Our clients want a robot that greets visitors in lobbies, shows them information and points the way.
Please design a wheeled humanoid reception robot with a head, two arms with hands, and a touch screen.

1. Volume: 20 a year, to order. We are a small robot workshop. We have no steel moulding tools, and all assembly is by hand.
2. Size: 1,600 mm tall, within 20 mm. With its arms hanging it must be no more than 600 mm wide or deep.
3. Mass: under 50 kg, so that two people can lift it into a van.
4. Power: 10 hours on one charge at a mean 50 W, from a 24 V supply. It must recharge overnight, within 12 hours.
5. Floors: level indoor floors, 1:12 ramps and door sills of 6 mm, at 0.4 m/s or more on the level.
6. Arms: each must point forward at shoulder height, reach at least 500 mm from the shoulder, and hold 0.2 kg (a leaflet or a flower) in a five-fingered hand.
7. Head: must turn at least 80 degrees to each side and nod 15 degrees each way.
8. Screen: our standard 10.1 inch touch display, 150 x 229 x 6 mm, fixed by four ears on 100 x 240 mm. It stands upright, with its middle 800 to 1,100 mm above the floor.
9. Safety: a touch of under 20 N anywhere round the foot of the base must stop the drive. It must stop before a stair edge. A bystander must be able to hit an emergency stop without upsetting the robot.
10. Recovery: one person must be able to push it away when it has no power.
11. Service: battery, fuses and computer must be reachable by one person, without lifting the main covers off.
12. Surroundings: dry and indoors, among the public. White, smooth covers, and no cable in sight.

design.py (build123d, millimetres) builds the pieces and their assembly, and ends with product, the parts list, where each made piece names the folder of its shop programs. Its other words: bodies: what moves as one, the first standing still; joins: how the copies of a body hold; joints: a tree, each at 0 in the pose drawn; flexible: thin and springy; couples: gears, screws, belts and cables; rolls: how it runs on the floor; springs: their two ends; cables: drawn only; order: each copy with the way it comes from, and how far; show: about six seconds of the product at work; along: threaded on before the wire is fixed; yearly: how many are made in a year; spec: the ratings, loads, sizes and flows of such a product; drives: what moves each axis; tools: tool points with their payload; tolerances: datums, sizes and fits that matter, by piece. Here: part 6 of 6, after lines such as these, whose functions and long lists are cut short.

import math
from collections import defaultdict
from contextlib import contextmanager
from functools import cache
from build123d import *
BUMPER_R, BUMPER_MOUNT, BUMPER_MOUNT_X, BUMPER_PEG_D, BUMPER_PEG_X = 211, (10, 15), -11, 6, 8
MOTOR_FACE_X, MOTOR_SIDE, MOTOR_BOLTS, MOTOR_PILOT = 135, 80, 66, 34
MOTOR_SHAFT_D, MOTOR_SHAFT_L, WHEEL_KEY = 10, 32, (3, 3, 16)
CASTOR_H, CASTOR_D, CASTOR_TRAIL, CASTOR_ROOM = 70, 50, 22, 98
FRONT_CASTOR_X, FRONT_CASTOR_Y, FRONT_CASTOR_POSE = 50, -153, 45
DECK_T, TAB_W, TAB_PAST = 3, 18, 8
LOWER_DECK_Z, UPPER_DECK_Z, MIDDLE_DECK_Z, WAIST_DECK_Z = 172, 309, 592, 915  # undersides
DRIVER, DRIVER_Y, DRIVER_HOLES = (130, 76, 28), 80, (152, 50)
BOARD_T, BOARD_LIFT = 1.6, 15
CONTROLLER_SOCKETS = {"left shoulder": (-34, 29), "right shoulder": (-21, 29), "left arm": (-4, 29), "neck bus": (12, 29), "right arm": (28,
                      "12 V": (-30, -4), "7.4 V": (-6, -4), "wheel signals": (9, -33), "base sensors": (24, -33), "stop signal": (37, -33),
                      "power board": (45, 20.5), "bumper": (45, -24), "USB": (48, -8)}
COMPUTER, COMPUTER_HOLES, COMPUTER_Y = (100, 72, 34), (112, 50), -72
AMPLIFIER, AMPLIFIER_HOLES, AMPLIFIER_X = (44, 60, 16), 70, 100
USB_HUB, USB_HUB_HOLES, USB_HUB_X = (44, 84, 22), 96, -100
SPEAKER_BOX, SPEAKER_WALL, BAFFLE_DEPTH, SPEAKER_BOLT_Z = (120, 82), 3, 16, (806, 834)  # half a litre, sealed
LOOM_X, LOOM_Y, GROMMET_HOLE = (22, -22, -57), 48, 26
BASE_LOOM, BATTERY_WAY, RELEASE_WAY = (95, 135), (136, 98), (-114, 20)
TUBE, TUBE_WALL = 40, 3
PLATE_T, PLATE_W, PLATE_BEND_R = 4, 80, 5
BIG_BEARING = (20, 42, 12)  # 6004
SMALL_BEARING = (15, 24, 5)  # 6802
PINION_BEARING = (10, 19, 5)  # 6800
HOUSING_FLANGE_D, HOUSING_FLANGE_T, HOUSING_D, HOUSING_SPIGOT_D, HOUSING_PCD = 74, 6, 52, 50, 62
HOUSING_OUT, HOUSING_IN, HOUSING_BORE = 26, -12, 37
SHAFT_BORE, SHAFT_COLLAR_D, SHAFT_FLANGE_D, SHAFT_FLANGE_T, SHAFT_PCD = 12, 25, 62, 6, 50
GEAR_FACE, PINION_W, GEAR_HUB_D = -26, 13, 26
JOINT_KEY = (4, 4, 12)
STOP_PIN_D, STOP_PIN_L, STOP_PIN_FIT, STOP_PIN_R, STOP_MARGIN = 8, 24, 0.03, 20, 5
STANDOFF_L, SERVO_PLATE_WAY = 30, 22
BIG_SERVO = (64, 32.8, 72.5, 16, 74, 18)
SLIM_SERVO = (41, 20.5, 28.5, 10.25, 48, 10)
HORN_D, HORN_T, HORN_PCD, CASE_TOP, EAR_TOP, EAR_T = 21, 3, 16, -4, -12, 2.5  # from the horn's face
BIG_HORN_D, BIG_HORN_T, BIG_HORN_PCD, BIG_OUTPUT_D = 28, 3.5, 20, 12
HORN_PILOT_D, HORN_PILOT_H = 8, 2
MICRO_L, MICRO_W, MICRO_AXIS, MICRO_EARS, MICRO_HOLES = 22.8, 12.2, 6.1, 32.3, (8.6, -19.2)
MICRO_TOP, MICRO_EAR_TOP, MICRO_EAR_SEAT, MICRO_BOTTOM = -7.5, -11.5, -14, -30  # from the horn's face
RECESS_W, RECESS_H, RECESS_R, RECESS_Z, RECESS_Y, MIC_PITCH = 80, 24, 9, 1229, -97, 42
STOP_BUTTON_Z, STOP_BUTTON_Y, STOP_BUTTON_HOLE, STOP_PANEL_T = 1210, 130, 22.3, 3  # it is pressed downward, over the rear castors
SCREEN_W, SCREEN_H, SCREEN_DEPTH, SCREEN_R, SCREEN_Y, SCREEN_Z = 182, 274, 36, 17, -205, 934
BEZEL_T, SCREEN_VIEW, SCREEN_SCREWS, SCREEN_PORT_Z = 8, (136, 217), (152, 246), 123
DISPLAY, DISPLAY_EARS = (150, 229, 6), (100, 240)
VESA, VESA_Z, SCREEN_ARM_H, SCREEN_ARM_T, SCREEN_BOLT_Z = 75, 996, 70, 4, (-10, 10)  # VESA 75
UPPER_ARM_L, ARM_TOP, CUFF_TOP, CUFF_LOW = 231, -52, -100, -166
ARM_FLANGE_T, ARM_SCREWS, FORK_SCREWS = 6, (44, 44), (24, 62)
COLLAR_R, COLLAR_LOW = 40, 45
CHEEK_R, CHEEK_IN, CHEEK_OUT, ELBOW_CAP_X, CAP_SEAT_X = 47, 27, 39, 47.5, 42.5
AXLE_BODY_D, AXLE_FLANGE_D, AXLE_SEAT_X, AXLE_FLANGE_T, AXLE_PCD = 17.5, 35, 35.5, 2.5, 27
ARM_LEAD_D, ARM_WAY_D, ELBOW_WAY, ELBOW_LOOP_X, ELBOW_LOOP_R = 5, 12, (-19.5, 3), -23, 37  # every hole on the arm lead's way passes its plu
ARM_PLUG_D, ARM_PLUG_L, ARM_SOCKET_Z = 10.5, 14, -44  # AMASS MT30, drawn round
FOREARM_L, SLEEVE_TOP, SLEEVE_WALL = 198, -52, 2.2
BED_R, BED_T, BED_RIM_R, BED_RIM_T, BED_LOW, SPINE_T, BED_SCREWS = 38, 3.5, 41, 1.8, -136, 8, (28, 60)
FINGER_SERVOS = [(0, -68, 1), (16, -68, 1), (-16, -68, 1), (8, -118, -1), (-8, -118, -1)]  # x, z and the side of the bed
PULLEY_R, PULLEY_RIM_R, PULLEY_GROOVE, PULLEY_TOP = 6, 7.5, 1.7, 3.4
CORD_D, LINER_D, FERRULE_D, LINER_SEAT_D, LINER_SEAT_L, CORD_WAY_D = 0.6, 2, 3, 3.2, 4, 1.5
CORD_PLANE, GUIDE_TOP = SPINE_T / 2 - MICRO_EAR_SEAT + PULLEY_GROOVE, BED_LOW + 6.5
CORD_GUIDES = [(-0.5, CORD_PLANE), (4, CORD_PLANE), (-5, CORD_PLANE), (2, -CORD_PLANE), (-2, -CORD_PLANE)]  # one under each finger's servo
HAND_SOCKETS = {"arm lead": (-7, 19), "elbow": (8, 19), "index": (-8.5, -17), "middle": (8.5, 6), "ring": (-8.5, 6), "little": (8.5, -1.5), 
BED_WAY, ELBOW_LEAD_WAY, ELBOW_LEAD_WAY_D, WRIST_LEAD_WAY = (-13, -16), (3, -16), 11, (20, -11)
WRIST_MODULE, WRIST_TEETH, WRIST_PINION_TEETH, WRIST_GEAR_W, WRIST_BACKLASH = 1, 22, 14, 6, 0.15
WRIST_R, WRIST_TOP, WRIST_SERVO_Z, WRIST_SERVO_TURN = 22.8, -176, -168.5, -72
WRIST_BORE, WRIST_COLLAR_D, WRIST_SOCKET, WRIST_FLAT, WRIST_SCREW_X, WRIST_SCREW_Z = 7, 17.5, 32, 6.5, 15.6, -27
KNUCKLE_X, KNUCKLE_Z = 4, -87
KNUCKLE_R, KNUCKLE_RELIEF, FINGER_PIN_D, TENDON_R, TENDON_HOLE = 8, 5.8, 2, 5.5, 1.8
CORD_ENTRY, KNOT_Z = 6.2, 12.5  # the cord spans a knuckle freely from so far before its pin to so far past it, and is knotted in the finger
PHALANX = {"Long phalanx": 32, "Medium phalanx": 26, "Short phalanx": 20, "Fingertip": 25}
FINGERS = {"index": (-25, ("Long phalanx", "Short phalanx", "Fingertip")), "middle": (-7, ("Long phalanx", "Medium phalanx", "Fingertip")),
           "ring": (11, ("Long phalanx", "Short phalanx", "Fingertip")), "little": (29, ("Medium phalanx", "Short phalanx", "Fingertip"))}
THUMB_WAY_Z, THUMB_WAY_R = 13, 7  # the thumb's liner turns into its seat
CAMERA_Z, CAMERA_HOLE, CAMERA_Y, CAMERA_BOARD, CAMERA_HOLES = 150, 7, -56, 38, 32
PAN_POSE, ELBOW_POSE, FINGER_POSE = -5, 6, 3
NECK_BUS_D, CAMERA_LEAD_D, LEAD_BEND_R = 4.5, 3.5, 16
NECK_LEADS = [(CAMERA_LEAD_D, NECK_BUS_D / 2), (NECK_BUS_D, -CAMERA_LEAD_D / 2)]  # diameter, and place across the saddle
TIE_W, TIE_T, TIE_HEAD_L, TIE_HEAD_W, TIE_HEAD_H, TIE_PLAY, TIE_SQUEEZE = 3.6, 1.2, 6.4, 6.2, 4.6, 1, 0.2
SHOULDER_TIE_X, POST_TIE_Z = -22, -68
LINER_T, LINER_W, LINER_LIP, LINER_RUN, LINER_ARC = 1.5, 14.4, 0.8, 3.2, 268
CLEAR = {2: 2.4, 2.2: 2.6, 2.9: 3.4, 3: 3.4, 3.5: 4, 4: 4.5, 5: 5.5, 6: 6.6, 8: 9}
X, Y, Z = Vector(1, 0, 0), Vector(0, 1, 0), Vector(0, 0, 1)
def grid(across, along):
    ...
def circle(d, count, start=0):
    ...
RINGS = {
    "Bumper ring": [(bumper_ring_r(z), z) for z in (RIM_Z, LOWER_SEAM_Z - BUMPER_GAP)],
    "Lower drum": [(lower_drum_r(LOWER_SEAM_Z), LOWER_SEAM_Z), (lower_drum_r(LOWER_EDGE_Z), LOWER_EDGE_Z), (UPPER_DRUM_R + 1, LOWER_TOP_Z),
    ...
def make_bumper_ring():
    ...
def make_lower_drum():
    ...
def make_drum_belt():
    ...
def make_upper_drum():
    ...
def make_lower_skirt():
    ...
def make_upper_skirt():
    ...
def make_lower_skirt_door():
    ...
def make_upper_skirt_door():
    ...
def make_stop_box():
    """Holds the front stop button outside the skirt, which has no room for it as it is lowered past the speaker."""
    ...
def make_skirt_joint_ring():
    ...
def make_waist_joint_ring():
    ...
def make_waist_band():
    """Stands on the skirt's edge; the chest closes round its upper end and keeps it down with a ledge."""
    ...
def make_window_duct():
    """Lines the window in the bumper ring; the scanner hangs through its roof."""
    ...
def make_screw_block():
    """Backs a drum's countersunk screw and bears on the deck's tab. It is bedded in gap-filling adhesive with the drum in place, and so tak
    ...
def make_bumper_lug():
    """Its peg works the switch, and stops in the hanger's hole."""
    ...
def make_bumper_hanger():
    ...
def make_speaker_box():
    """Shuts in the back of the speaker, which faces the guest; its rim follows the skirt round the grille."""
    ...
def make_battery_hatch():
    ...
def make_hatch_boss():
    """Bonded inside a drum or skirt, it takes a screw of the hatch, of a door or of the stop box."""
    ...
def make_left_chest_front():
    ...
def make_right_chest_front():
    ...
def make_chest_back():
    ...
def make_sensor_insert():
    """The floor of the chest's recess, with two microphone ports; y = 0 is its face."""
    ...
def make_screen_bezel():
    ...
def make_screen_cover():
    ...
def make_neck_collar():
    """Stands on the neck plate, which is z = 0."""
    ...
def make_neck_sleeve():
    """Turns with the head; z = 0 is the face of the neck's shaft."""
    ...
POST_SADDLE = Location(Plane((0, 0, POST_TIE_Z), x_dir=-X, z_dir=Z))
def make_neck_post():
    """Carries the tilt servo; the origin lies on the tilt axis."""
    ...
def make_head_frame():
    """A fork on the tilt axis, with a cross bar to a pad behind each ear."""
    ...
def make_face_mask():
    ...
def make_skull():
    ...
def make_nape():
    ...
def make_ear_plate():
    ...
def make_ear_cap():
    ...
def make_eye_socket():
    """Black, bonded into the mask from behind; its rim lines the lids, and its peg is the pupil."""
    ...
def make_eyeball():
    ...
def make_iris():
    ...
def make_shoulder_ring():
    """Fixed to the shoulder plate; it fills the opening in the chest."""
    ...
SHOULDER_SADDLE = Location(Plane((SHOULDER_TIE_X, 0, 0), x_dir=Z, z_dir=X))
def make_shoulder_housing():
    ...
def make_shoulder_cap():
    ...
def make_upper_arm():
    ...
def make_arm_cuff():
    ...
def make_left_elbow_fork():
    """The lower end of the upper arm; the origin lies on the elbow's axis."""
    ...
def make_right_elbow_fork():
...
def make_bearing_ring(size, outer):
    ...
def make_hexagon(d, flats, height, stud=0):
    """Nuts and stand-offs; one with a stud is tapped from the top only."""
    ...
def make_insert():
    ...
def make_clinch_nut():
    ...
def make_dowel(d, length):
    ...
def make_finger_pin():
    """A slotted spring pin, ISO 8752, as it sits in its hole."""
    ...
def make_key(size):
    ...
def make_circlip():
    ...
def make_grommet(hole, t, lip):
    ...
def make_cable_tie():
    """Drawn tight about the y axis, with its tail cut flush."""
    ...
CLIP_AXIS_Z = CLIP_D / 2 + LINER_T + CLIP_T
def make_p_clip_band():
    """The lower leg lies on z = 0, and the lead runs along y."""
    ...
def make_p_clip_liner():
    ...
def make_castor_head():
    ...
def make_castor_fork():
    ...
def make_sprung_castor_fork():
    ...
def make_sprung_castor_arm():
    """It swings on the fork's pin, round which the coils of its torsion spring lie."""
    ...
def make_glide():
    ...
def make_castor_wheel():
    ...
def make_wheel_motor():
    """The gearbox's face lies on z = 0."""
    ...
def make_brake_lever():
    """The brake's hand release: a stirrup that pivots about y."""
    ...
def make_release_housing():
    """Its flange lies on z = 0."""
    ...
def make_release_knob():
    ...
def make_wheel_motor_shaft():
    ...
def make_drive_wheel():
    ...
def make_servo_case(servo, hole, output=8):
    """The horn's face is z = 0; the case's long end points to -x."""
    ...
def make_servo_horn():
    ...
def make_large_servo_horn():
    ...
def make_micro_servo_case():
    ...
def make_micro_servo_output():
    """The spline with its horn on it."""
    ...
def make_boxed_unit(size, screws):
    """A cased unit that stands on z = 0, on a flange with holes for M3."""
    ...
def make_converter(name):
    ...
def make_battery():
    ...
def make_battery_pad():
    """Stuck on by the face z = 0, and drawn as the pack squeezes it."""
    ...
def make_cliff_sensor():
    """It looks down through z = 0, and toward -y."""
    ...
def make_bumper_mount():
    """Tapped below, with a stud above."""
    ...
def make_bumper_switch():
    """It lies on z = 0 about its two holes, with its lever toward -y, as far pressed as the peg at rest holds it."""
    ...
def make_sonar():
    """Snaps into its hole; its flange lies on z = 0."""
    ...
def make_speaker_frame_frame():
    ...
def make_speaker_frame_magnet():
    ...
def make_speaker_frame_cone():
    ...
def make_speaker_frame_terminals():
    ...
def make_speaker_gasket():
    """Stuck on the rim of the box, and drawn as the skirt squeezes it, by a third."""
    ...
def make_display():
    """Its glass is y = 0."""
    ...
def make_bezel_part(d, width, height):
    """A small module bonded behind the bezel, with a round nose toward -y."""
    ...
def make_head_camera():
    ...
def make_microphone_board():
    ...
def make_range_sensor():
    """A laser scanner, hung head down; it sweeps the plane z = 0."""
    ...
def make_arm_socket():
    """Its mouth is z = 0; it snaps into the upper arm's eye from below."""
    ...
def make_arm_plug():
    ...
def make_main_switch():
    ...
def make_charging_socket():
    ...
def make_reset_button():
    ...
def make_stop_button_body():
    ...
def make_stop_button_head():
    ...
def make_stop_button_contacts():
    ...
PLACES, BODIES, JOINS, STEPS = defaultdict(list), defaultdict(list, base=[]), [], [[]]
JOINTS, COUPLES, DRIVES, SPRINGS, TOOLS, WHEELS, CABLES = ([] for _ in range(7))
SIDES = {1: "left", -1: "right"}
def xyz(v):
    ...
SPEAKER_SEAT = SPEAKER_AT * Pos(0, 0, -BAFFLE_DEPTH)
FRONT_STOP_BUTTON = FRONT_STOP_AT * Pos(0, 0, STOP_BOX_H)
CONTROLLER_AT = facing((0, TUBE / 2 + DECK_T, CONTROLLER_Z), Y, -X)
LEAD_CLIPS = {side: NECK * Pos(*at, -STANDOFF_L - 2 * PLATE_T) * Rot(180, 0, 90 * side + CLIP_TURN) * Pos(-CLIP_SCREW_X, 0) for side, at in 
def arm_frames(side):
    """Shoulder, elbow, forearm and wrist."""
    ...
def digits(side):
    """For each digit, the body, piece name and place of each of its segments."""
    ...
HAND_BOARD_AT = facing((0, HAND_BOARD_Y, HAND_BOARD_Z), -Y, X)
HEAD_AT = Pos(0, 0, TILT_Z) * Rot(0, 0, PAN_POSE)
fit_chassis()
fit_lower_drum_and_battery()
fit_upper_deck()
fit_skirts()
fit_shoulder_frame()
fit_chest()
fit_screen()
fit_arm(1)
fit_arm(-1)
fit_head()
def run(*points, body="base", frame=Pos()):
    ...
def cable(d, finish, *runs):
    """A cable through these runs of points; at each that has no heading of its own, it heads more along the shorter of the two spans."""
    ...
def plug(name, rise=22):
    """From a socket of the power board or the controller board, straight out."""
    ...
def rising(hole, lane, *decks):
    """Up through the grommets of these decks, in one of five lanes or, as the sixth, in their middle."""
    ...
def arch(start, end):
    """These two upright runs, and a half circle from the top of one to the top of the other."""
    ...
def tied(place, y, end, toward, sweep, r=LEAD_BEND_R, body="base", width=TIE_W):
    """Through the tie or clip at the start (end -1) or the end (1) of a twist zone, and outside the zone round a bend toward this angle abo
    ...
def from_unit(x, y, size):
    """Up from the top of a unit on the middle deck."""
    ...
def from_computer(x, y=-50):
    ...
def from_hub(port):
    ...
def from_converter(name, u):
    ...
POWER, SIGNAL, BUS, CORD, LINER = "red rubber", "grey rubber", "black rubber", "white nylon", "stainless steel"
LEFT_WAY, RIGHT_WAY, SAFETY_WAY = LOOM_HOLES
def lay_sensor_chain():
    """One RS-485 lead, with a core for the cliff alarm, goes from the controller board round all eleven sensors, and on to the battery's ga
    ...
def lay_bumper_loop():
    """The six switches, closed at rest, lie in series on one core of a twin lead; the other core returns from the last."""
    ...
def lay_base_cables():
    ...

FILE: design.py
def lay_body_cables():
    decks, screen_y = (MIDDLE_DECK_Z, WAIST_DECK_Z), SCREEN_Y + 2.3 + DISPLAY[2]
    to_stop = lambda x: run((x, STOP_BUTTON_Y - 24, STOP_BUTTON_Z - 40), (x, STOP_BUTTON_Y - 10, STOP_BUTTON_Z - 38))
    cable(7, POWER, from_converter("12 V converter", -18), run((80, 25, 500)), rising(LEFT_WAY, 0, *decks), run((29, 62, 948), (30, 75, 972), (30, 68, 988)), plug("12 V", 12)[::-1])
    cable(8, POWER, from_converter("7.4 V converter", -18), run((-70, 50, 490), (5, 56, 550)), rising(LEFT_WAY, 2, *decks), run((12, 60, 945), (7, 73, 967), (6, 68, 986)), plug("7.4 V", 12)[::-1])
    cable(3, SIGNAL, run((DRIVER[0] / 2, 72, 158), (85, 76, 152), (104, 115, 148)), rising(BASE_LOOM, 0, LOWER_DECK_Z, UPPER_DECK_Z), run((90, 115, 430)), rising(LEFT_WAY, 1, *decks),
          run((12, 72, 942), (-4, 76, 958)), plug("wheel signals")[::-1])
    cable(4, SIGNAL, plug("stop button"), run((-20, 90, 450), (18, 42, 550)), rising(LEFT_WAY, 3, *decks), run((36, 44, 942), (56, 62, 985), (36, 84, 1075), (12, 80, 1140)), to_stop(8))
    cable(3, SIGNAL, plug("stop signal"), run((-50, 78, 978), (-48, 76, 1075), (-12, 80, 1140)), to_stop(-8))
    # Four cores put both contacts of the front stop button in series with those of the rear one
    cable(4, SIGNAL, run((0, 0, -47), (0, 0, -60), frame=FRONT_STOP_BUTTON), run((-24, -98, 692), (-58, -86, 706), (-90, -48, 738), (-103, 0, 790), (-86, 38, 866)), rising(SAFETY_WAY, 3, WAIST_DECK_Z),
          run((-80, 58, 956), (-78, 74, 1004), (-60, 86, 1066), (-24, 88, 1130)), to_stop(-16))
    cable(4, SIGNAL, plug("wheel switch"), run((-40, 88, 460)), rising(SAFETY_WAY, 2, *decks), run((-62, 72, 960), (-54, 70, 1002)), plug("power board", 16)[::-1])
    for d, finish, y in ((4, POWER, -62), (3, SIGNAL, -90)):  # the hub's supply, and its line to the computer
        cable(d, finish, arch(from_computer(-42, y), from_unit(USB_HUB_X - 10, y + 60, USB_HUB)))
    cable(3, SIGNAL, from_hub(6), run((-60, -36, 690), (0, -34, 700), (70, -28, 680)), from_unit(AMPLIFIER_X, -15, AMPLIFIER)[::-1])
    cable(3, BUS, from_unit(AMPLIFIER_X, 15, AMPLIFIER), run((52, 12, 760), *((TUBE, y - TUBE / 2, SPEAKER_BOLT_Z[0]) for y in (6, -8))), run((33, 0, -25), (24, 3, -20), frame=SPEAKER_SEAT))
    up = lambda k, start: start + run((-46 - 7 * k, -12 + 6 * k, 730 + 15 * k), (-38, 34, 850)) + rising(RIGHT_WAY, k, WAIST_DECK_Z)
    cable(4, SIGNAL, up(0, from_computer(-24)), run((-40, 60, 942), (-68, 56, 968), (-64, 48, 988)), run((*CONTROLLER_SOCKETS["USB"], BOARD_LIFT + 9), frame=CONTROLLER_AT))
    cable(6, SIGNAL, up(3, from_computer(-12)), run((-46, 22, 946), (-42, -32, 946), (-8, -56, 956), (0, -85, 988), (0, -130, VESA_Z - 4), (0, screen_y, VESA_Z - 4)))
    cable(4, SIGNAL, up(5, from_hub(1)), run((-36, 30, 942), (-34, -34, 938), (-12, -56, 950), (-7, -85, 992), (-7, -130, VESA_Z + 3), (-7, screen_y, VESA_Z + 3)))
    cable(3, SIGNAL, up(2, from_hub(3)), run((-52, 28, 946), (-50, -36, 940), (2, -66, 946), (8, -90, 992), (6, -130, VESA_Z + 5), (6, -172, VESA_Z + 7), (4, -186, 1035), (0, -191, SCREEN_Z + SCREEN_PORT_Z - 2), (0, SCREEN_Y + 5, SCREEN_Z + SCREEN_PORT_Z)))
    cable(2, SIGNAL, run((0, screen_y + 5, SCREEN_Z - 50), (0, -188, 830), (0, -192, SCREEN_Z - SCREEN_PORT_Z + 2), (0, SCREEN_Y + 5, SCREEN_Z - SCREEN_PORT_Z)))
    cable(3, SIGNAL, up(1, from_hub(4)), run((-34, 74, 962), (-34, 80, 1010), (-32, 76, 1075), (-20, 20, 1125), (-8, -50, 1195), (0, -74, RECESS_Z - 2), (0, RECESS_Y + 7 + BOARD_T, RECESS_Z)))
    # Neck: the camera's lead and the tilt servo's bus rise side by side, from the anchor behind the beam through the shaft to the saddle in the neck post
    (_, camera_y), (_, bus_y) = NECK_LEADS
    low, high, pan_servo = ANCHOR_AT * ANCHOR_SADDLE, HEAD_AT * POST_SADDLE, Pos(*PAN_PINION)
    cable(CAMERA_LEAD_D, SIGNAL, up(4, from_hub(2)), run((-10, 68, 948), (-12, 80, 975), (-14, 83, 1015), (-15, 72, 1037), (-11, 57, 1042)), tied(low, camera_y, -1, -30, 30),
          tied(high, camera_y, 1, 90, 60, body="neck pan"), run((0, -17, -49), (0, -27, -41), (0, -34, -25), body="neck pan", frame=HEAD_AT),
          run((0, -42, 30), (0, -38, 110), (0, -40, CAMERA_Z - 8), (0, CAMERA_Y + BOARD_T, CAMERA_Z), body="head tilt", frame=HEAD_AT))
    cable(NECK_BUS_D, BUS, plug("neck bus"), run((-10, 77, 1037), (4, 71, 1083), (36, 63, 1170)), run((4, 38, 1189), (5, 35, 1207), (6, 17, 1216), (6, SLIM_SERVO[1] / 2, 1216), frame=pan_servo))
    cable(NECK_BUS_D, BUS, run((-SLIM_SERVO[3], 0, 1212), (-17, 0, 1212), (-29, 0, 1208), (-36, 0, 1199), (-38, 0, 1183), (-14, 0, 1130), frame=pan_servo), run((31, 36, 1080)), tied(low, bus_y, -1, 190, 180),
          tied(high, bus_y, 1, -90, 90, body="neck pan"), run((3, 30, -46), (10, 35, -34), (16, 29, -24), (19, 15, -20), (19, SLIM_SERVO[1] / 2, -20), body="neck pan", frame=HEAD_AT))


def lay_arm_cables(side):
    upper, forearm = (f"{SIDES[side]} {joint}" for joint in ("shoulder", "elbow"))
    top, elbow, frame, _ = arm_frames(side)
    joint, servo_back = geared_joint(side), CHEEK_IN + CASE_TOP - SLIM_SERVO[2]
    in_forearm = lambda *points: run(*points, body=forearm, frame=frame)
    socket = lambda name, *rises: run(*((*HAND_SOCKETS[name], BOARD_T + rise) for rise in rises), body=forearm, frame=frame * HAND_BOARD_AT)
    cable(5, BUS, plug(upper), run((side * 24, 70, 1055), (side * 46, 55, 1115)), run((70, side * 32, -90), (70, side * BIG_SERVO[1] / 2, -90), frame=joint))
    # The arm's lead climbs the far side of the chest to its clip under the neck's servo plate, and twists along the shoulder's axis from there to the housing's saddle
    clip = LEAD_CLIPS[side] * Location(Plane((0, 0, CLIP_AXIS_Z), x_dir=Z, z_dir=-Y))
    climb = (((0, 79, 1033), (-3, 89, 1062), (-31, 62, 1110), (-65, 51, 1145), (-78, 30, 1180)) if side > 0 else
             ((-27, 78, 1038), (-19, 82, 1061), (11, 56, 1106), (60, 44, 1172), (77, 18, 1188), (81, -10, 1188), (82, -20, 1194)))
    cable(ARM_LEAD_D, BUS, plug(f"{SIDES[side]} arm"), run(*climb), tied(clip, 0, -1, 0, 90, width=LINER_W),
          tied(top * SHOULDER_SADDLE, 0, 1, 180, 90, -SHOULDER_TIE_X - TIE_W / 2, upper), run((0, 0, ARM_SOCKET_Z + ARM_PLUG_L), body=upper, frame=top))
    # Below its socket the lead has slack, and passes behind the hub in a loop that draws in as the elbow bends
    (x, y), loop_at = ELBOW_WAY, lambda angle, r: (ELBOW_LOOP_X, side * r * math.sin(math.radians(angle)), r * math.cos(math.radians(angle)))
    descent = ((-21.5, 2, -38), (-18, -10.5, -44)) if side > 0 else ((-20, -12, -40),)
    cable(ARM_LEAD_D, BUS, run((0, 0, ARM_TOP - ARM_FLANGE_T - 5), (0, 0, -72), (14, side * 12, -104), (-10, side * 4, -142), body=upper, frame=top),
          run((x, side * y, 62), (x, side * y, COLLAR_LOW + 2), (x - 1.5, side * (y + 4), 36), loop_at(35, 32), loop_at(62, ELBOW_LOOP_R - 3), loop_at(90, ELBOW_LOOP_R), body=upper, frame=elbow),
          in_forearm(loop_at(125, ELBOW_LOOP_R), loop_at(150, ELBOW_LOOP_R), *descent, (*BED_WAY, SLEEVE_TOP - 3)), socket("arm lead", 3))
    # Each servo of the forearm has its own flat lead of three cores to the hand board
    cable(2.2, BUS, in_forearm((servo_back, 0, -6), (-12, 0, -11), (-13.5, 0, -22), (-13.5, 0, -41), (-6, -7, -47), (2, -14, -50), (3, -19, -56), (6, -26, -61)), socket("elbow", 5, 0))
    for name, s in (("middle", 1), ("ring", -1)):
        cable(1.2, BUS, in_forearm((s * (16 + MICRO_W / 2), -8, -70), (s * 26, -11, -71), (s * 21, -20, -74), (s * 13, -26, -77)), socket(name, 5, 0))
    for name, s in (("little", 1), ("thumb", -1)):
        cable(1.2, BUS, in_forearm((s * (8 + MICRO_W / 2), -8.5, -106), (s * 18.5, -11, -104), (s * 19, -19, -95), (s * 12.5, -26, -87.5)), socket(name, 5, 0))
    cable(1.2, BUS, in_forearm((0, -9, -68 + MICRO_AXIS - MICRO_L), (0, -10, -92), (0, -13, -106), (0, -18, -110), (-2, -24, -107), (-6, -26, -103)), socket("index", 5, 0))
    cable(1.2, BUS, run((MICRO_AXIS, 0, MICRO_BOTTOM + 7), (MICRO_AXIS + 4, 0, MICRO_BOTTOM + 4), body=forearm, frame=frame * wrist_servo()),
          in_forearm((*WRIST_LEAD_WAY, BED_LOW + 2), (19, -15, -115), (13, -25, -104)), socket("wrist", 5, 0))


def lay_cords(side):
    """One cord closes each digit. From the bed's foot to its knuckle it runs in a liner; its turns on the pulley and its knots are left off"""
    forearm, hand = (f"{SIDES[side]} {joint}" for joint in ("elbow", "wrist"))
    _, _, frame, wrist = arm_frames(side)
    lanes = {"index": 3, "middle": 4, "ring": 0, "little": 1, "thumb": 2}
    for chain, lane, (x, z, _), (u, y) in zip(digits(side), lanes.values(), FINGER_SERVOS, CORD_GUIDES):
        knuckle, (bx, by) = chain[0][2] * Rot(0, -FINGER_POSE, 0), circle(4.2, 5, 36)[lane]
        at_knuckle = lambda *rows: run(*((-TENDON_R, side * along, h) for along, h in rows), body=hand, frame=knuckle)
        if len(chain) == 2:
            seat, r = THUMB_WAY_Z + 1 - LINER_SEAT_L, THUMB_WAY_R
            way_in = at_knuckle((22, THUMB_WAY_Z + r), (r + 1, THUMB_WAY_Z + r), (0.3 * r, THUMB_WAY_Z + 0.7 * r), (0, THUMB_WAY_Z), (0, seat))
        else:
            seat = PALM_ROOM[1] - KNUCKLE_Z - LINER_SEAT_L
            way_in = at_knuckle((0, seat + 7), (0, seat))
        liner = (run((u, y, BED_LOW + LINER_SEAT_L), (u, y, BED_LOW - 2), (bx, side * by, WRIST_GEAR_Z + WRIST_GEAR_W + 3), body=forearm, frame=frame)
                 + run(*((bx, side * by, h) for h in (26, 2 - WRIST_SOCKET, -WRIST_SOCKET - 1)), body=hand, frame=wrist) + way_in)
        cable(LINER_D, LINER, liner)
        cable(FERRULE_D, "brass", run((u, y, BED_LOW + LINER_SEAT_L), (u, y, BED_LOW), body=forearm, frame=frame))
        cable(FERRULE_D, "brass", at_knuckle((0, seat + LINER_SEAT_L), (0, seat)))
        leaves = x + math.copysign(PULLEY_R, u - x)
        cable(CORD_D, CORD, run((leaves, y, z), body=chain[0][0] + " pulley", frame=frame), run((leaves, y, z - 3), (u, y, GUIDE_TOP + 2), body=forearm, frame=frame), liner, at_knuckle((0, CORD_ENTRY)),
              *(run((-TENDON_R, 0, -CORD_ENTRY), (-TENDON_R, 0, -KNOT_Z if segment == "Fingertip" else CORD_ENTRY - PHALANX[segment]), body=body, frame=at) for body, segment, at in chain))


lay_base_cables()
lay_sensor_chain()
lay_bumper_loop()
lay_body_cables()
lay_arm_cables(1)
lay_arm_cables(-1)
lay_cords(1)
lay_cords(-1)


def copies(name, piece):
    return [place * piece for place in PLACES[name]]


def screws(name):
    return copies(name, make_screw(name))


if __name__ == "__main__":
    assembly = Compound(children=[
        *copies("Base plate", make_base_plate()),  # Base plate
        *copies("Front castor bridge", make_front_castor_bridge()),  # Front castor bridge
        *copies("Rear castor bridge", make_rear_castor_bridge()),  # Rear castor bridge
        *copies("Castor head", make_castor_head()),  # Castor head
        *copies("Castor fork", make_castor_fork()),  # Castor fork
        *copies("Castor wheel", make_castor_wheel()),  # Castor wheel
        *copies("Sprung castor head", make_castor_head()),  # Sprung castor head
        *copies("Sprung castor fork", make_sprung_castor_fork()),  # Sprung castor fork
        *copies("Sprung castor arm", make_sprung_castor_arm()),  # Sprung castor arm
        *copies("Sprung castor wheel", make_castor_wheel()),  # Sprung castor wheel
        *copies("Glide", make_glide()),  # Glide
        *copies("Lock nut M8", make_hexagon(8, 13, 9.2)),  # Lock nut M8
        *copies("Cliff sensor", make_cliff_sensor()),  # Cliff sensor
        *copies("Left motor carrier", make_left_motor_carrier()),  # Left motor carrier
        *copies("Right motor carrier", make_right_motor_carrier()),  # Right motor carrier
        *copies("Wheel gearmotor", make_wheel_motor()),  # Wheel gearmotor
        *copies("Wheel gearmotor shaft", make_wheel_motor_shaft()),  # Wheel gearmotor shaft
        *copies("Brake lever", make_brake_lever()),  # Brake lever
        *copies("Wheel key", make_key(WHEEL_KEY)),  # Wheel key
        *copies("Drive wheel", make_drive_wheel()),  # Drive wheel
        *copies("Wheel washer", make_ring(4.3, 12, 1)),  # Wheel washer
        *copies("Lower deck", make_lower_deck()),  # Lower deck
        *copies("Deck post", make_deck_post()),  # Deck post
        *copies("Wheel driver", make_boxed_unit(DRIVER, grid(*DRIVER_HOLES))),  # Wheel driver
        *copies("Grommet", make_grommet(GROMMET_HOLE, DECK_T, 2.5)),  # Grommet
        *copies("Joint grommet", make_grommet(SERVO_PLATE_WAY, PLATE_T, 1.5)),  # Joint grommet
        *copies("Bumper ring", make_bumper_ring()),  # Bumper ring
        *copies("Window duct", make_window_duct()),  # Window duct
        *copies("Lower drum", make_lower_drum()),  # Lower drum
        *copies("Screw block", make_screw_block()),  # Screw block
        *copies("Bumper hanger", make_bumper_hanger()),  # Bumper hanger
        *copies("Bumper lug", make_bumper_lug()),  # Bumper lug
        *copies("Bumper mount", make_bumper_mount()),  # Bumper mount
        *copies("Bumper switch", make_bumper_switch()),  # Bumper switch
        *copies("Range sensor", make_range_sensor()),  # Range sensor
        *copies("Ultrasonic sensor", make_sonar()),  # Ultrasonic sensor
        *copies("Battery pad", make_battery_pad()),  # Battery pad
        *copies("Battery strap", make_battery_strap()),  # Battery strap
        *copies("Battery", make_battery()),  # Battery
        *copies("Battery stop", make_battery_stop()),  # Battery stop
        *copies("Drum belt", make_drum_belt()),  # Drum belt
        *copies("Hatch boss", make_hatch_boss()),  # Hatch boss
        *copies("Upper deck", make_upper_deck()),  # Upper deck
        *copies("Column", make_column()),  # Column
        *copies("Column gusset", make_column_gusset()),  # Column gusset
        *copies("Column stay", make_column_stay()),  # Column stay
        *copies("Lock nut M6", make_hexagon(6, 10, 7)),  # Lock nut M6
        *copies("12 V converter", make_converter("12 V converter")),  # 12 V converter
        *copies("7.4 V converter", make_converter("7.4 V converter")),  # 7.4 V converter
        *copies("5 V converter", make_converter("5 V converter")),  # 5 V converter
        *copies("Board stand-off", make_hexagon(3, 5.5, BOARD_LIFT, 6)),  # Board stand-off
        *copies("Power board", make_power_board()),  # Power board
        *copies("Upper drum", make_upper_drum()),  # Upper drum
        *copies("Release housing", make_release_housing()),  # Release housing
        *copies("Release knob", make_release_knob()),  # Release knob
        *copies("Release nut", make_hexagon(12, 14, 3)),  # Release nut
        *copies("Battery hatch", make_battery_hatch()),  # Battery hatch
        *copies("Main switch", make_main_switch()),  # Main switch
        *copies("Charging socket", make_charging_socket()),  # Charging socket
        *copies("Charging socket nut", make_hexagon(12, 14, 4.3)),  # Charging socket nut
        *copies("Reset button", make_reset_button()),  # Reset button
        *copies("Reset button nut", make_hexagon(12, 14, 3)),  # Reset button nut
        *copies("Middle deck", make_middle_deck()),  # Middle deck
        *copies("Deck angle", make_deck_angle()),  # Deck angle
        *copies("Computer", make_boxed_unit(COMPUTER, grid(*COMPUTER_HOLES))),  # Computer
        *copies("Amplifier", make_boxed_unit(AMPLIFIER, [(0, s * AMPLIFIER_HOLES / 2) for s in (1, -1)])),  # Amplifier
        *copies("USB hub", make_boxed_unit(USB_HUB, [(0, s * USB_HUB_HOLES / 2) for s in (1, -1)])),  # USB hub
        *copies("Speaker box", make_speaker_box()),  # Speaker box
        *copies("Speaker gasket", make_speaker_gasket()),  # Speaker gasket
        *copies("Speaker", make_speaker_frame_frame()),  # Speaker
        *copies("Speaker magnet", make_speaker_frame_magnet()),  # Speaker magnet
        *copies("Speaker cone", make_speaker_frame_cone()),  # Speaker cone
        *copies("Speaker terminals", make_speaker_frame_terminals()),  # Speaker terminals
        *copies("Waist deck", make_waist_deck()),  # Waist deck
        *copies("Lower skirt", make_lower_skirt()),  # Lower skirt
        *copies("Skirt joint ring", make_skirt_joint_ring()),  # Skirt joint ring
        *copies("Lower skirt door", make_lower_skirt_door()),  # Lower skirt door
        *copies("Upper skirt", make_upper_skirt()),  # Upper skirt
        *copies("Waist joint ring", make_waist_joint_ring()),  # Waist joint ring
        *copies("Upper skirt door", make_upper_skirt_door()),  # Upper skirt door
        *copies("Stop box", make_stop_box()),  # Stop box
        *copies("Waist band", make_waist_band()),  # Waist band
        *copies("Shoulder beam", make_shoulder_beam()),  # Shoulder beam
        *copies("Shoulder plate", make_shoulder_plate()),  # Shoulder plate
        *copies("Clinch nut", make_clinch_nut()),  # Clinch nut
        *copies("Joint stand-off", make_hexagon(4, 7, STANDOFF_L)),  # Joint stand-off
        *copies("Bearing housing", make_bearing_housing()),  # Bearing housing
        *copies("Bearing 6004 outer ring", make_bearing_ring(BIG_BEARING, True)),  # Bearing 6004 outer ring
        *copies("Bearing 6004 inner ring", make_bearing_ring(BIG_BEARING, False)),  # Bearing 6004 inner ring
        *copies("Joint shaft", make_joint_shaft()),  # Joint shaft
        *copies("Joint key", make_key(JOINT_KEY)),  # Joint key
        *copies("Joint gear", make_joint_gear()),  # Joint gear
        *copies("Stop pin", make_dowel(STOP_PIN_D, STOP_PIN_L)),  # Stop pin
        *copies("Circlip", make_circlip()),  # Circlip
        *copies("Shoulder servo plate", make_shoulder_servo_plate()),  # Shoulder servo plate
        *copies("Large servo", make_servo_case(BIG_SERVO, CLEAR[4], BIG_OUTPUT_D)),  # Large servo
        *copies("Large servo horn", make_large_servo_horn()),  # Large servo horn
        *copies("Joint pinion", make_joint_pinion()),  # Joint pinion
        *copies("Neck pinion", make_neck_pinion()),  # Neck pinion
        *copies("Bearing 6800 outer ring", make_bearing_ring(PINION_BEARING, True)),  # Bearing 6800 outer ring
        *copies("Bearing 6800 inner ring", make_bearing_ring(PINION_BEARING, False)),  # Bearing 6800 inner ring
        *copies("Shoulder ring", make_shoulder_ring()),  # Shoulder ring
        *copies("Beam sleeve", make_beam_sleeve()),  # Beam sleeve
        *copies("Neck plate", make_neck_plate()),  # Neck plate
        *copies("Neck servo plate", make_neck_servo_plate()),  # Neck servo plate
        *copies("Slim servo", make_servo_case(SLIM_SERVO, CLEAR[3])),  # Slim servo
        *copies("Slim servo horn", make_servo_horn()),  # Slim servo horn
        *copies("Neck collar", make_neck_collar()),  # Neck collar
        *copies("Board plate", make_board_plate()),  # Board plate
        *copies("Tee plate", make_tee_plate()),  # Tee plate
        *copies("Lead anchor", make_lead_anchor()),  # Lead anchor
        *copies("Cable tie", make_cable_tie()),  # Cable tie
        *copies("P-clip band", make_p_clip_band()),  # P-clip band
        *copies("P-clip liner", make_p_clip_liner()),  # P-clip liner
        *copies("Controller board", make_controller_board()),  # Controller board
        *copies("Screen bracket", make_screen_bracket()),  # Screen bracket
        *copies("Left chest front", make_left_chest_front()),  # Left chest front
        *copies("Insert M4", make_insert()),  # Insert M4
        *copies("Right chest front", make_right_chest_front()),  # Right chest front
        *copies("Chest back", make_chest_back()),  # Chest back
        *copies("Stop button", make_stop_button_body()),  # Stop button
        *copies("Stop button head", make_stop_button_head()),  # Stop button head
        *copies("Stop button nut", make_ring(22, 29, 6)),  # Stop button nut
        *copies("Stop button contacts", make_stop_button_contacts()),  # Stop button contacts
        *copies("Sensor insert", make_sensor_insert()),  # Sensor insert
        *copies("Microphone board", make_microphone_board()),  # Microphone board
        *copies("Screen cover", make_screen_cover()),  # Screen cover
        *copies("Touch display", make_display()),  # Touch display
        *copies("Screen bezel", make_screen_bezel()),  # Screen bezel
        *copies("Bezel camera", make_bezel_part(6.8, 30, 8)),  # Bezel camera
        *copies("Home button", make_bezel_part(12, 14, 14)),  # Home button
        *copies("Shoulder housing", make_shoulder_housing()),  # Shoulder housing
        *copies("Upper arm", make_upper_arm()),  # Upper arm
        *copies("Arm cuff", make_arm_cuff()),  # Arm cuff
        *copies("Arm socket", make_arm_socket()),  # Arm socket
        *copies("Arm plug", make_arm_plug()),  # Arm plug

        *copies("Left elbow fork", make_left_elbow_fork()),  # Left elbow fork
        *copies("Elbow stop", make_elbow_stop()),  # Elbow stop
        *copies("Elbow hub", make_elbow_hub()),  # Elbow hub
        *copies("Elbow guard", make_elbow_guard()),  # Elbow guard
        *copies("Bearing 6802 outer ring", make_bearing_ring(SMALL_BEARING, True)),  # Bearing 6802 outer ring
        *copies("Bearing 6802 inner ring", make_bearing_ring(SMALL_BEARING, False)),  # Bearing 6802 inner ring
        *copies("Servo bed", make_servo_bed()),  # Servo bed
        *copies("Wrist housing", make_wrist_housing()),  # Wrist housing
        *copies("Wrist spacer", make_wrist_spacer()),  # Wrist spacer
        *copies("Wrist shaft", make_wrist_shaft()),  # Wrist shaft
        *copies("Micro servo", make_micro_servo_case()),  # Micro servo
        *copies("Micro servo output", make_micro_servo_output()),  # Micro servo output
        *copies("Wrist pinion", make_wrist_pinion()),  # Wrist pinion
        *copies("Tendon pulley", make_tendon_pulley()),  # Tendon pulley
        *copies("Hand board", make_hand_board()),  # Hand board
        *copies("Left palm", make_left_palm()),  # Left palm
        *copies("Knuckle spring", make_knuckle_spring()),  # Knuckle spring
        *copies("Left palm cover", make_left_palm_cover()),  # Left palm cover
        *copies("Long phalanx", make_long_phalanx()),  # Long phalanx
        *copies("Short phalanx", make_short_phalanx()),  # Short phalanx
        *copies("Finger pin", make_finger_pin()),  # Finger pin
        *copies("Fingertip", make_fingertip()),  # Fingertip
        *copies("Medium phalanx", make_medium_phalanx()),  # Medium phalanx
        *copies("Knuckle rod", make_knuckle_rod()),  # Knuckle rod
        *copies("Left forearm front", make_left_forearm_front()),  # Left forearm front
        *copies("Left forearm back", make_left_forearm_back()),  # Left forearm back
        *copies("Idler axle", make_idler_axle()),  # Idler axle
        *copies("Elbow cap", make_elbow_cap()),  # Elbow cap
        *copies("Shoulder cap", make_shoulder_cap()),  # Shoulder cap
        *copies("Right elbow fork", make_right_elbow_fork()),  # Right elbow fork
        *copies("Right palm", make_right_palm()),  # Right palm
        *copies("Right palm cover", make_right_palm_cover()),  # Right palm cover
        *copies("Right forearm front", make_right_forearm_front()),  # Right forearm front
        *copies("Right forearm back", make_right_forearm_back()),  # Right forearm back
        *copies("Neck post", make_neck_post()),  # Neck post
        *copies("Neck sleeve", make_neck_sleeve()),  # Neck sleeve
        *copies("Head frame", make_head_frame()),  # Head frame
        *copies("Face mask", make_face_mask()),  # Face mask
        *copies("Eye socket", make_eye_socket()),  # Eye socket
        *copies("Eyeball", make_eyeball()),  # Eyeball
        *copies("Iris", make_iris()),  # Iris
        *copies("Head camera", make_head_camera()),  # Head camera
        *copies("Skull", make_skull()),  # Skull
        *copies("Nape", make_nape()),  # Nape
        *copies("Ear plate", make_ear_plate()),  # Ear plate
        *copies("Ear cap", make_ear_cap()),  # Ear cap
        *screws("Button screw M3x5"),  # Button screw M3x5
        *screws("Button screw M3x6"),  # Button screw M3x6
        *screws("Button screw M3x12"),  # Button screw M3x12
        *screws("Button screw M4x8"),  # Button screw M4x8
        *screws("Button screw M4x10"),  # Button screw M4x10
        *screws("Button screw M5x12"),  # Button screw M5x12
        *screws("Button screw M6x20"),  # Button screw M6x20
        *screws("Cap screw M3x10"),  # Cap screw M3x10
        *screws("Cap screw M3x16"),  # Cap screw M3x16
        *screws("Cap screw M4x10"),  # Cap screw M4x10
        *screws("Cap screw M4x12"),  # Cap screw M4x12
        *screws("Cap screw M4x16"),  # Cap screw M4x16
        *screws("Cap screw M4x55"),  # Cap screw M4x55
        *screws("Cap screw M6x55"),  # Cap screw M6x55
        *screws("Cap screw M6x60"),  # Cap screw M6x60
        *screws("Cap screw M6x65"),  # Cap screw M6x65
        *screws("Countersunk screw M3x8"),  # Countersunk screw M3x8
        *screws("Countersunk screw M3x12"),  # Countersunk screw M3x12
        *screws("Pan screw M2x8"),  # Pan screw M2x8
        *screws("Tapping screw 2.2x6.5"),  # Tapping screw 2.2x6.5
        *screws("Tapping screw 2.2x9.5"),  # Tapping screw 2.2x9.5
        *screws("Tapping screw 2.2x13"),  # Tapping screw 2.2x13
        *screws("Tapping screw 2.9x9.5"),  # Tapping screw 2.9x9.5
        *screws("Tapping screw 2.9x13"),  # Tapping screw 2.9x13
        *screws("Tapping screw 3.5x16"),  # Tapping screw 3.5x16
        *screws("Tapping screw 3.5x19"),  # Tapping screw 3.5x19
    ])


# ======== The product

def made(material, finish, *names, **more):
    return {name: {"folder": name.lower().replace(" ", "_"), "material": material, "finish": finish, **more} for name in names}


def bought(name, finish, material, grams, *threads):
    return {"bought": name, "finish": finish, "material": material, "grams": grams, **({"threads": list(threads)} if threads else {})}


PITCH = {2: 0.4, 3: 0.5, 4: 0.7, 5: 0.8, 6: 1, 8: 1.25, 12: 1, 22: 1.5}


def thread(d, start, end, at=(0, 0), male=False):
    return {"male": male, "d": d, "pitch": PITCH[d], "from": xyz((*at, start)), "to": xyz((*at, end))}


def fits(face, size, *rounds):
    """A turned piece that seats on this face, with the fit of its rounds at (radius, z); the first of them is its second datum."""
    points = [xyz((0, r, z)) for r, z in rounds]
    return {"general": "ISO 2768-mK", "datums": [xyz(face), points[0]], "features": [{"at": at, "size": size, "ra": 1.6} for at in points]}


WHITE, BLACK = "white paint", "black paint"
CASTOR = "swivel stem castor, black, wheel 50 x 18, stem M8 x 15, 40 kg"
SPRUNG_CASTOR = "spring-loaded swivel stem castor, black, wheel 50 x 18, stem M8 x 15, 12 mm of travel at 7 N/mm, 40 kg"
RELEASE = "twist-lock pull knob for a Bowden cable, M12 nut, 25 mm stroke"
GEARMOTOR = "brushless gear motor 24 V 60 W 3000 rpm, 50:1, with Hall encoder and a spring-applied brake of 0.06 N m, 24 V 4 W, with a hand release and its switch"
LARGE_SERVO = "serial bus servo 12 V 8 A, 17.7 N m peak, with magnetic encoder"
SMALL_SERVO = "slim serial bus servo 7.4 V 3 A, 4.7 N m peak, with magnetic encoder"
MICRO_SERVO = "micro serial bus servo 7.4 V 0.8 A, 0.45 N m peak, with its metal cross horn"
STOP_BUTTON_NAME = "emergency stop switch, 22 mm panel hole, 40 mm latching mushroom head, 2 NC, 24 V 6 A"
SOCKET = "DC panel socket 5.5 x 2.5 with M12 nut and break contact, 30 V 5 A"
RESET_BUTTON = "momentary push button with M12 nut, 1 NO, 36 V 2 A"
LOUDSPEAKER = "full-range loudspeaker 52 x 52 x 32, 4 ohm, 5 W"
ARM_CONNECTOR = "keyed three-pole connector pair MT30, 15 A, with a snap-in sheath"
HORN_THREADS = [thread(3, 0, -HORN_T, at) for at in circle(HORN_PCD, 4, 45)]
HANDS = [f"{side} {digit}" for side in SIDES.values() for digit in (*FINGERS, "thumb")]
SHOW_ROLL = 300


def castors(swivel, run):
    """All castors trail this way from straight behind, and have run so far."""
    poses = {f"{end} {side} castor": pose for end, pose in (("front", FRONT_CASTOR_POSE), ("rear", 0)) for side in SIDES.values()}
    return {**{name: swivel - pose for name, pose in poses.items()}, **{name + " wheel": round(math.degrees(2 * run / CASTOR_D)) for name in poses}}


product = {
    "name": "Humanoid reception robot",
    "yearly": 20,
    "pieces": {
        **made("ABS", WHITE, *RINGS, "Lower skirt", "Upper skirt"),
        **made("ABS", "white plastic", "Skirt joint ring", "Waist joint ring"),
        **made("PA12", WHITE, "Window duct", "Battery hatch", "Lower skirt door", "Upper skirt door", "Stop box", "Waist band", "Left chest front", "Right chest front", "Chest back", "Sensor insert", "Face mask", "Skull",
               "Arm cuff", "Left forearm front", "Left forearm back", "Right forearm front", "Right forearm back", "Left palm", "Right palm", "Left palm cover", "Right palm cover"),
        **made("PA12", BLACK, "Screen bezel", "Screen cover", "Neck collar", "Neck sleeve", "Nape", "Ear plate", "Ear cap", "Shoulder ring", "Shoulder housing", "Shoulder cap",
               "Upper arm", "Left elbow fork", "Right elbow fork", "Elbow cap", "Elbow hub", "Elbow guard"),
        **made("PA12", "white plastic", *PHALANX, "Hatch boss", "Screw block", "Bumper hanger", "Bumper lug", "Speaker box", "Lead anchor", "Neck post", "Head frame", "Servo bed", "Tendon pulley", "Wrist housing"),
        **made("resin", "black plastic", "Eye socket"),
        **made("resin", "white plastic", "Eyeball"),
        **made("resin", "#1080f0 plastic", "Iris"),
        **made("mild steel S235", BLACK, "Base plate", "Front castor bridge", "Rear castor bridge", "Left motor carrier", "Right motor carrier"),
        **made("mild steel S235", "zinc steel", "Lower deck", "Battery strap", "Battery stop"),
        **made("aluminium 5052-H32", "aluminium", "Upper deck", "Middle deck", "Waist deck", "Column gusset", "Column stay", "Deck angle", "Screen bracket", "Tee plate", "Board plate",
               "Shoulder plate", "Neck plate", "Shoulder servo plate", "Neck servo plate", "Elbow stop"),
        **made("aluminium 6063-T6", "aluminium", "Column", "Shoulder beam", "Beam sleeve"),
        **made("aluminium 6061-T6", "aluminium", "Deck post", "Bearing housing", "Idler axle", "Wrist spacer", "Wrist shaft"),
        **made("steel C45", "bright steel", "Joint shaft", "Joint gear", "Joint pinion", "Neck pinion"),
        **made("stainless steel 304", "stainless steel", "Knuckle rod"),
        **made("brass C360", "brass", "Wrist pinion"),
        **made("spring steel", "bright steel", "Knuckle spring"),
        **made("FR4", "green", "Power board", "Controller board", "Hand board"),
        **{name: {"bought": f"{STANDARDS[kind]} {size}"} for name in PLACES for kind, _, size in [name.rpartition(" ")] if kind in STANDARDS},
        **{f"Bearing {size} {ring} ring": {"bought": f"BEARING {size}"} for size in (6004, 6800, 6802) for ring in ("inner", "outer")},
        "Lock nut M6": {"bought": "ISO7040 M6"},
        "Lock nut M8": {"bought": "ISO7040 M8"},
        "Clinch nut": {"bought": "CLINCH M6"},
        "Insert M4": {"bought": "INSERT M4x6"},
        "Cable tie": {**bought("cable tie 3.6 x 140, nylon, 180 N", "natural white nylon", "pa66", 0.71), "flexible": True},
        "P-clip band": bought("P-clip 4 mm, band 12 wide, rubber-lined steel, M5", "zinc steel", "zinc steel", 3.9),
        "P-clip liner": {**bought("P-clip 4 mm, band 12 wide, rubber-lined steel, M5", "black rubber", "rubber", 0.5), "flexible": True},
        "Stop pin": bought("hardened dowel pin 8 m6 x 24, steel, ISO 8734", "bright steel", "bearing steel 100Cr6", 9.4),
        "Finger pin": {**bought("slotted spring pin ISO 8752 2 x 16, heavy duty, 2.82 kN", "oiled spring steel", "spring steel", 0.24), "flexible": True},
        "Wheel washer": bought("large or penny washer ISO7093 M4, 12 x 1, zinc steel", "zinc steel", "mild steel", 0.8),
        "Wheel key": bought("parallel key DIN 6885 form A, 3 x 3 x 16", "bright steel", "steel C45", 1.1),
        "Joint key": bought("parallel key DIN 6885 form A, 4 x 4 x 12", "bright steel", "steel C45", 1.4),
        "Circlip": bought("external circlip DIN 471 for a 20 mm shaft, 1.2 thick", "blackened spring steel", "spring steel", 1.3),
        "Grommet": {**bought("rubber grommet for a 26 mm hole, 26 x 22, 3 mm panel", "black rubber", "rubber", 3), "flexible": True},
        "Joint grommet": {**bought("rubber grommet for a 22 mm hole, 22 x 18, 4 mm panel", "black rubber", "rubber", 2.5), "flexible": True},
        "Joint stand-off": bought("steel hexagon spacer M4 x 30, tapped both ends", "zinc steel", "free-cutting steel 11SMnPb30", 8, thread(4, 0, 10), thread(4, STANDOFF_L, STANDOFF_L - 10)),
        "Board stand-off": bought("brass hexagon spacer M3 x 15 with a 6 mm stud", "brass", "brass", 3.3, thread(3, 0, -6, male=True), thread(3, BOARD_LIFT, BOARD_LIFT - 6)),
        "Castor head": bought(CASTOR, "blackened steel", "mild steel", 34, thread(8, 0, 15, male=True)),
        "Castor fork": bought(CASTOR, "blackened steel", "mild steel", 57),
        "Castor wheel": bought(CASTOR, "black rubber", "rubber", 32),
        "Sprung castor head": bought(SPRUNG_CASTOR, "blackened steel", "mild steel", 34, thread(8, 0, 15, male=True)),
        "Sprung castor fork": bought(SPRUNG_CASTOR, "blackened steel", "mild steel", 45),
        "Sprung castor arm": bought(SPRUNG_CASTOR, "blackened steel", "mild steel", 45),
        "Sprung castor wheel": bought(SPRUNG_CASTOR, "black rubber", "rubber", 32),
        "Glide": bought("screw-in nylon glide 25 x 13, stud M6 x 10, 100 kg", "black plastic", "PA6", 10, thread(6, 0, 10, male=True)),
        "Bumper mount": bought("rubber buffer mount 10 x 15 M4, stud 10 mm and tapped hole, 45 Shore A", "black rubber", "rubber", 4, thread(4, 0, 5),
                               thread(4, BUMPER_MOUNT[1], BUMPER_MOUNT[1] + 10, male=True)),
        "Bumper switch": bought("subminiature microswitch 20 x 10 x 6.4 with hinge lever, gold contacts, 30 V 0.1 A", "black plastic", "PA6", 2),
        "Release housing": bought(RELEASE, "nickel", "brass", 22, thread(12, -14, 0, male=True)),
        "Release knob": bought(RELEASE, "yellow plastic", "PA6", 12),
        "Release nut": bought(RELEASE, "nickel", "brass", 1.5, thread(12, 0, 3)),
        "Drive wheel": bought("drive wheel 150 x 30, polyurethane tyre on a keyed aluminium hub", "black plastic", "aluminium", 450),
        "Wheel gearmotor": bought(GEARMOTOR, "dark grey paint", "aluminium", 1900, *(thread(5, 0, -12, at) for at in grid(MOTOR_BOLTS, MOTOR_BOLTS))),
        "Wheel gearmotor shaft": bought(GEARMOTOR, "bright steel", "steel", 38, thread(4, MOTOR_SHAFT_L, MOTOR_SHAFT_L - 12)),
        "Brake lever": bought(GEARMOTOR, "zinc steel", "mild steel", 26),
        "Large servo": bought(LARGE_SERVO, "black anodised aluminium", "aluminium", 430),
        "Large servo horn": bought(LARGE_SERVO, "bright steel", "steel", 22, *(thread(4, 0, -BIG_HORN_T, at) for at in BIG_HORN_SCREWS)),
        "Slim servo": bought(SMALL_SERVO, "black paint", "aluminium", 64),
        "Slim servo horn": bought(SMALL_SERVO, "black paint", "aluminium", 5, *HORN_THREADS),
        "Micro servo": bought(MICRO_SERVO, "black plastic", "ABS", 13),
        "Micro servo output": bought(MICRO_SERVO, "brass", "brass", 2.5, thread(2, 0, -6)),
        "Battery": bought("LiFePO4 battery pack 25.6 V 24 Ah, with 50 A protection board, thermistor and RS-485 charge gauge", "blue plastic", "ABS", 5300),
        "Wheel driver": bought("two-channel brushless motor driver 24 V 2 x 10 A, with brake outputs", "black anodised aluminium", "aluminium", 320),
        "12 V converter": bought("DC-DC converter 24 V to 12 V 20 A", "aluminium", "aluminium", 170),
        "7.4 V converter": bought("DC-DC converter 24 V to 7.4 V 30 A", "aluminium", "aluminium", 300),
        "5 V converter": bought("DC-DC converter 24 V to 5 V 10 A", "aluminium", "aluminium", 150),
        "Computer": bought("single-board computer 5 V 15 W in a finned case", "black anodised aluminium", "aluminium", 240),
        "Amplifier": bought("USB audio amplifier module 5 V 3 W", "black plastic", "ABS", 40),
        "Speaker": bought(LOUDSPEAKER, "zinc steel", "zinc steel", 67),
        "Speaker magnet": bought(LOUDSPEAKER, "black ferrite", "hard ferrite", 37),
        "Speaker cone": {**bought(LOUDSPEAKER, "black paper", "paper", 1.4), "flexible": True},
        "Speaker terminals": bought(LOUDSPEAKER, "tin", "tinned brass on fibre board", 0.4),
        "Speaker gasket": bought("self-adhesive EPDM foam tape 5 x 6, 370 long", "black rubber", "foam", 1.5),
        "Touch display": bought("10.1 inch touch display 5 V 4 W, HDMI and USB", "#3fb0f5 plastic", "glass", 420),
        "Bezel camera": bought("USB camera module 5 V 0.5 W", "dark grey plastic", "ABS", 3),
        "Home button": bought("touch key module 5 V 0.05 W", "dark grey plastic", "ABS", 2),
        "Head camera": bought("USB camera board 38 x 38, 5 V 1 W, M12 lens", "black plastic", "ABS", 18),
        "Microphone board": bought("USB two-microphone module 5 V 0.2 W", "black plastic", "ABS", 6),
        "Range sensor": bought("2D laser scanner 38 x 38, 12 m, class 1, USB 5 V 0.9 W", "black plastic", "ABS", 45),
        "Cliff sensor": bought("time-of-flight cliff sensor 5 V 0.1 W, beam at 30 degrees, 200 Hz, RS-485 and alarm output", "black plastic", "ABS", 3),
        "Ultrasonic sensor": bought("snap-in ultrasonic range sensor 5 V 0.1 W, 18.5 mm hole, RS-485", "white plastic", "ABS", 9),
        "USB hub": bought("powered USB hub, 7 ports, 5 V 4 A, with flanges", "black anodised aluminium", "aluminium", 110),
        "Battery pad": bought("self-adhesive EPDM foam pad 56 x 20 x 6", "black rubber", "foam", 1),
        "Reset button": bought(RESET_BUTTON, "blue plastic", "PA6", 5, thread(12, -14, 0, male=True)),
        "Reset button nut": bought(RESET_BUTTON, "nickel", "brass", 1.5, thread(12, 0, 3)),
        "Main switch": bought("round rocker switch, hole 23, on-off, 16 A 250 V", "black plastic", "PA6", 8.5),
        "Arm socket": bought(ARM_CONNECTOR, "yellow plastic", "PA6", 2.5),
        "Arm plug": bought(ARM_CONNECTOR, "yellow plastic", "PA6", 2),
        "Charging socket": bought(SOCKET, "black plastic", "PA6", 2.6, thread(12, -14, 0, male=True)),
        "Charging socket nut": bought(SOCKET, "nickel", "brass", 2.1, thread(12, 0, 4.3)),
        "Stop button": bought(STOP_BUTTON_NAME, "black plastic", "PA6", 14, thread(22, -13, -0.5, male=True)),
        "Stop button head": bought(STOP_BUTTON_NAME, "red plastic", "PA6", 14),
        "Stop button nut": bought(STOP_BUTTON_NAME, "grey plastic", "PA6", 4, thread(22, 0, 6)),
        "Stop button contacts": bought(STOP_BUTTON_NAME, "grey plastic", "PA6", 28),
    },
    "bodies": dict(BODIES),
    "joins": JOINS,
    "joints": JOINTS,
    "couples": COUPLES,
    "springs": SPRINGS,
    "drives": DRIVES,
    "tools": TOOLS,
    "rolls": {"along": [0, -1, 0], "wheels": WHEELS},
    # Rails: the battery gives 25.6 V, 50 A at most, by 2 x 4 mm2 and an XT60; all peaks at once ask 32 A of it. A 3 A charger reaches it through a diode and a 5 A fuse.
    #   The pack reports its charge, current and temperature on the RS-485 chain. A plug in the charging socket drops K1, and the controller board reads the charger's volts.
    #   Wheels, 20 A fuse, relay K1 and transistors Q1 and Q2 in series with it, 2 x 1.5 mm2: the wheel driver, which is precharged through R6.
    #     Each motor cable carries a gearmotor (7.6 A peak), its Hall encoder, its brake (0.2 A) and the switch of its hand release: 15.6 A.
    #   Servos, 20 A fuse and relay K2: the 12 V converter (8.3 A) and the 7.4 V converter (6.9 A).
    #     12 V, 20 A, 2 x 1.5 mm2, XT30: both shoulder servos, 8 A peak each, by leads of 0.75 mm2 with Mini-Fit plugs, each fused at 10 A.
    #     7.4 V, 30 A, 2 x 2.5 mm2, XT60: 21.6 A peak, by leads with VH plugs. Pan and tilt servos (3 A each) share the neck bus, 0.5 mm2, fused at 7 A.
    #     Each arm lead, 0.75 mm2, fused at 10 A, takes 7.8 A to its hand board, which gives the elbow servo (3 A) and each of six micro servos (0.8 A) a resetting fuse.
    #   Logic, 3 A fuse and the main switch, not cut by the relays: the 5 V converter, 10 A, which feeds the computer and the USB hub.
    #     The computer's own ports serve the controller board and the hub. The hub (1.9 A of 4) serves the display with its home button, both cameras,
    #     the microphones, the range sensor and the amplifier, which drives the speaker.
    # The controller board has a hardware UART for each of the servo bus, the wheel driver, and the RS-485 chain of seven cliff and four ultrasonic sensors (5 V, 0.22 A).
    # The cliff sensors' alarm wire and the loop of the bumper's six switches each interrupt it, and it stops the wheels.
    # It holds the robot to 0.42 m/s, and to 0.2 in reverse and, by a tilt sensor on the board, down ramps.
    # Every servo reads its own encoder and answers on its bus. There are no fans.
    # Stop: the two stop buttons lie in series. One contact of each drops both relays and the transistors, and springs apply the wheel brakes; they stay out until the reset button is pressed.
    #   The other contact of each tells the controller board, which drops all commands and turns the transistors off too. It reads the volts behind K1, the transistors and K2 to find one stuck.
    #   With no power, the release knob opens both wheel brakes; the driver doesn't run while it is pulled. The arms have no brakes.
    "cables": CABLES,
    "tolerances": {
        "Bearing housing": fits((HOUSING_FLANGE_D / 2 - 2, 0, 0), "H7", (SEAT_R, HOUSING_IN + BIG_BEARING[2] / 2), (SEAT_R, HOUSING_OUT - BIG_BEARING[2] / 2)),
        "Joint shaft": fits((SHAFT_COLLAR_D / 2 - 1, 0, HOUSING_OUT), "js6", (JOURNAL_R, HOUSING_OUT / 2)),
        "Joint gear": fits((0, GEAR_HUB_D / 2 - 1, HOUSING_IN), "H7", (WHEEL_BORE / 2, KEY_Z)),
        "Joint pinion": fits((0, HORN_PILOT_D / 2 + 2, 0), "js7", (STUB_R, STUB_END - PINION_BEARING[2] / 2)),
        "Idler axle": fits((0, AXLE_FLANGE_D / 2 - 1, AXLE_SEAT_X), "js7", (SMALL_JOURNAL_R, AXLE_TIP + SMALL_BEARING[2] / 2)),
        "Wrist shaft": fits((WRIST_COLLAR_D / 2 - 0.5, 0, WRIST_TOP), "js7", (SMALL_JOURNAL_R, (WRIST_TOP - FOREARM_L) / 2)),
    },
    "order": STEPS[0],
    "show": [
        {"move": {"roll": SHOW_ROLL, **castors(0, SHOW_ROLL), "neck pan": -30}, "seconds": 1.1},
        {"move": {"neck pan": 5, "head tilt": 14, "right shoulder": 40, "right elbow": 55, "left shoulder": 30, "left elbow": 50}, "seconds": 1.1},
        {"move": {"head tilt": 0, "right elbow": 40, "right wrist": 35, **dict.fromkeys(HANDS[5:], 30)}, "seconds": 0.7},
        {"move": {"right wrist": 0, "left shoulder": 85, "left elbow": 20, "left wrist": 55, "neck pan": 60, "head tilt": -10,
                  **dict.fromkeys(HANDS[5:], 0), **dict.fromkeys(HANDS[1:4], 58)}, "seconds": 1.2},
        {"move": {"left shoulder": 50, "left elbow": 75, "left wrist": -45, **dict.fromkeys(HANDS[1:4], 0), HANDS[0]: 20, HANDS[4]: 20}, "seconds": 0.9},
        {"move": {"left wrist": 0, "neck pan": 0, "head tilt": 0, HANDS[0]: 0, HANDS[4]: 0}, "seconds": 0.6},
        {"move": {"roll": 0, **castors(180, 2 * SHOW_ROLL), "left shoulder": 0, "left elbow": 0, "right shoulder": 0, "right elbow": 0}, "seconds": 1.1},
    ],
    "spec": {"grams": 42000, "size": [538, None, 1600], "volts": 24, "watts": 50, "run_hours": 10},
}
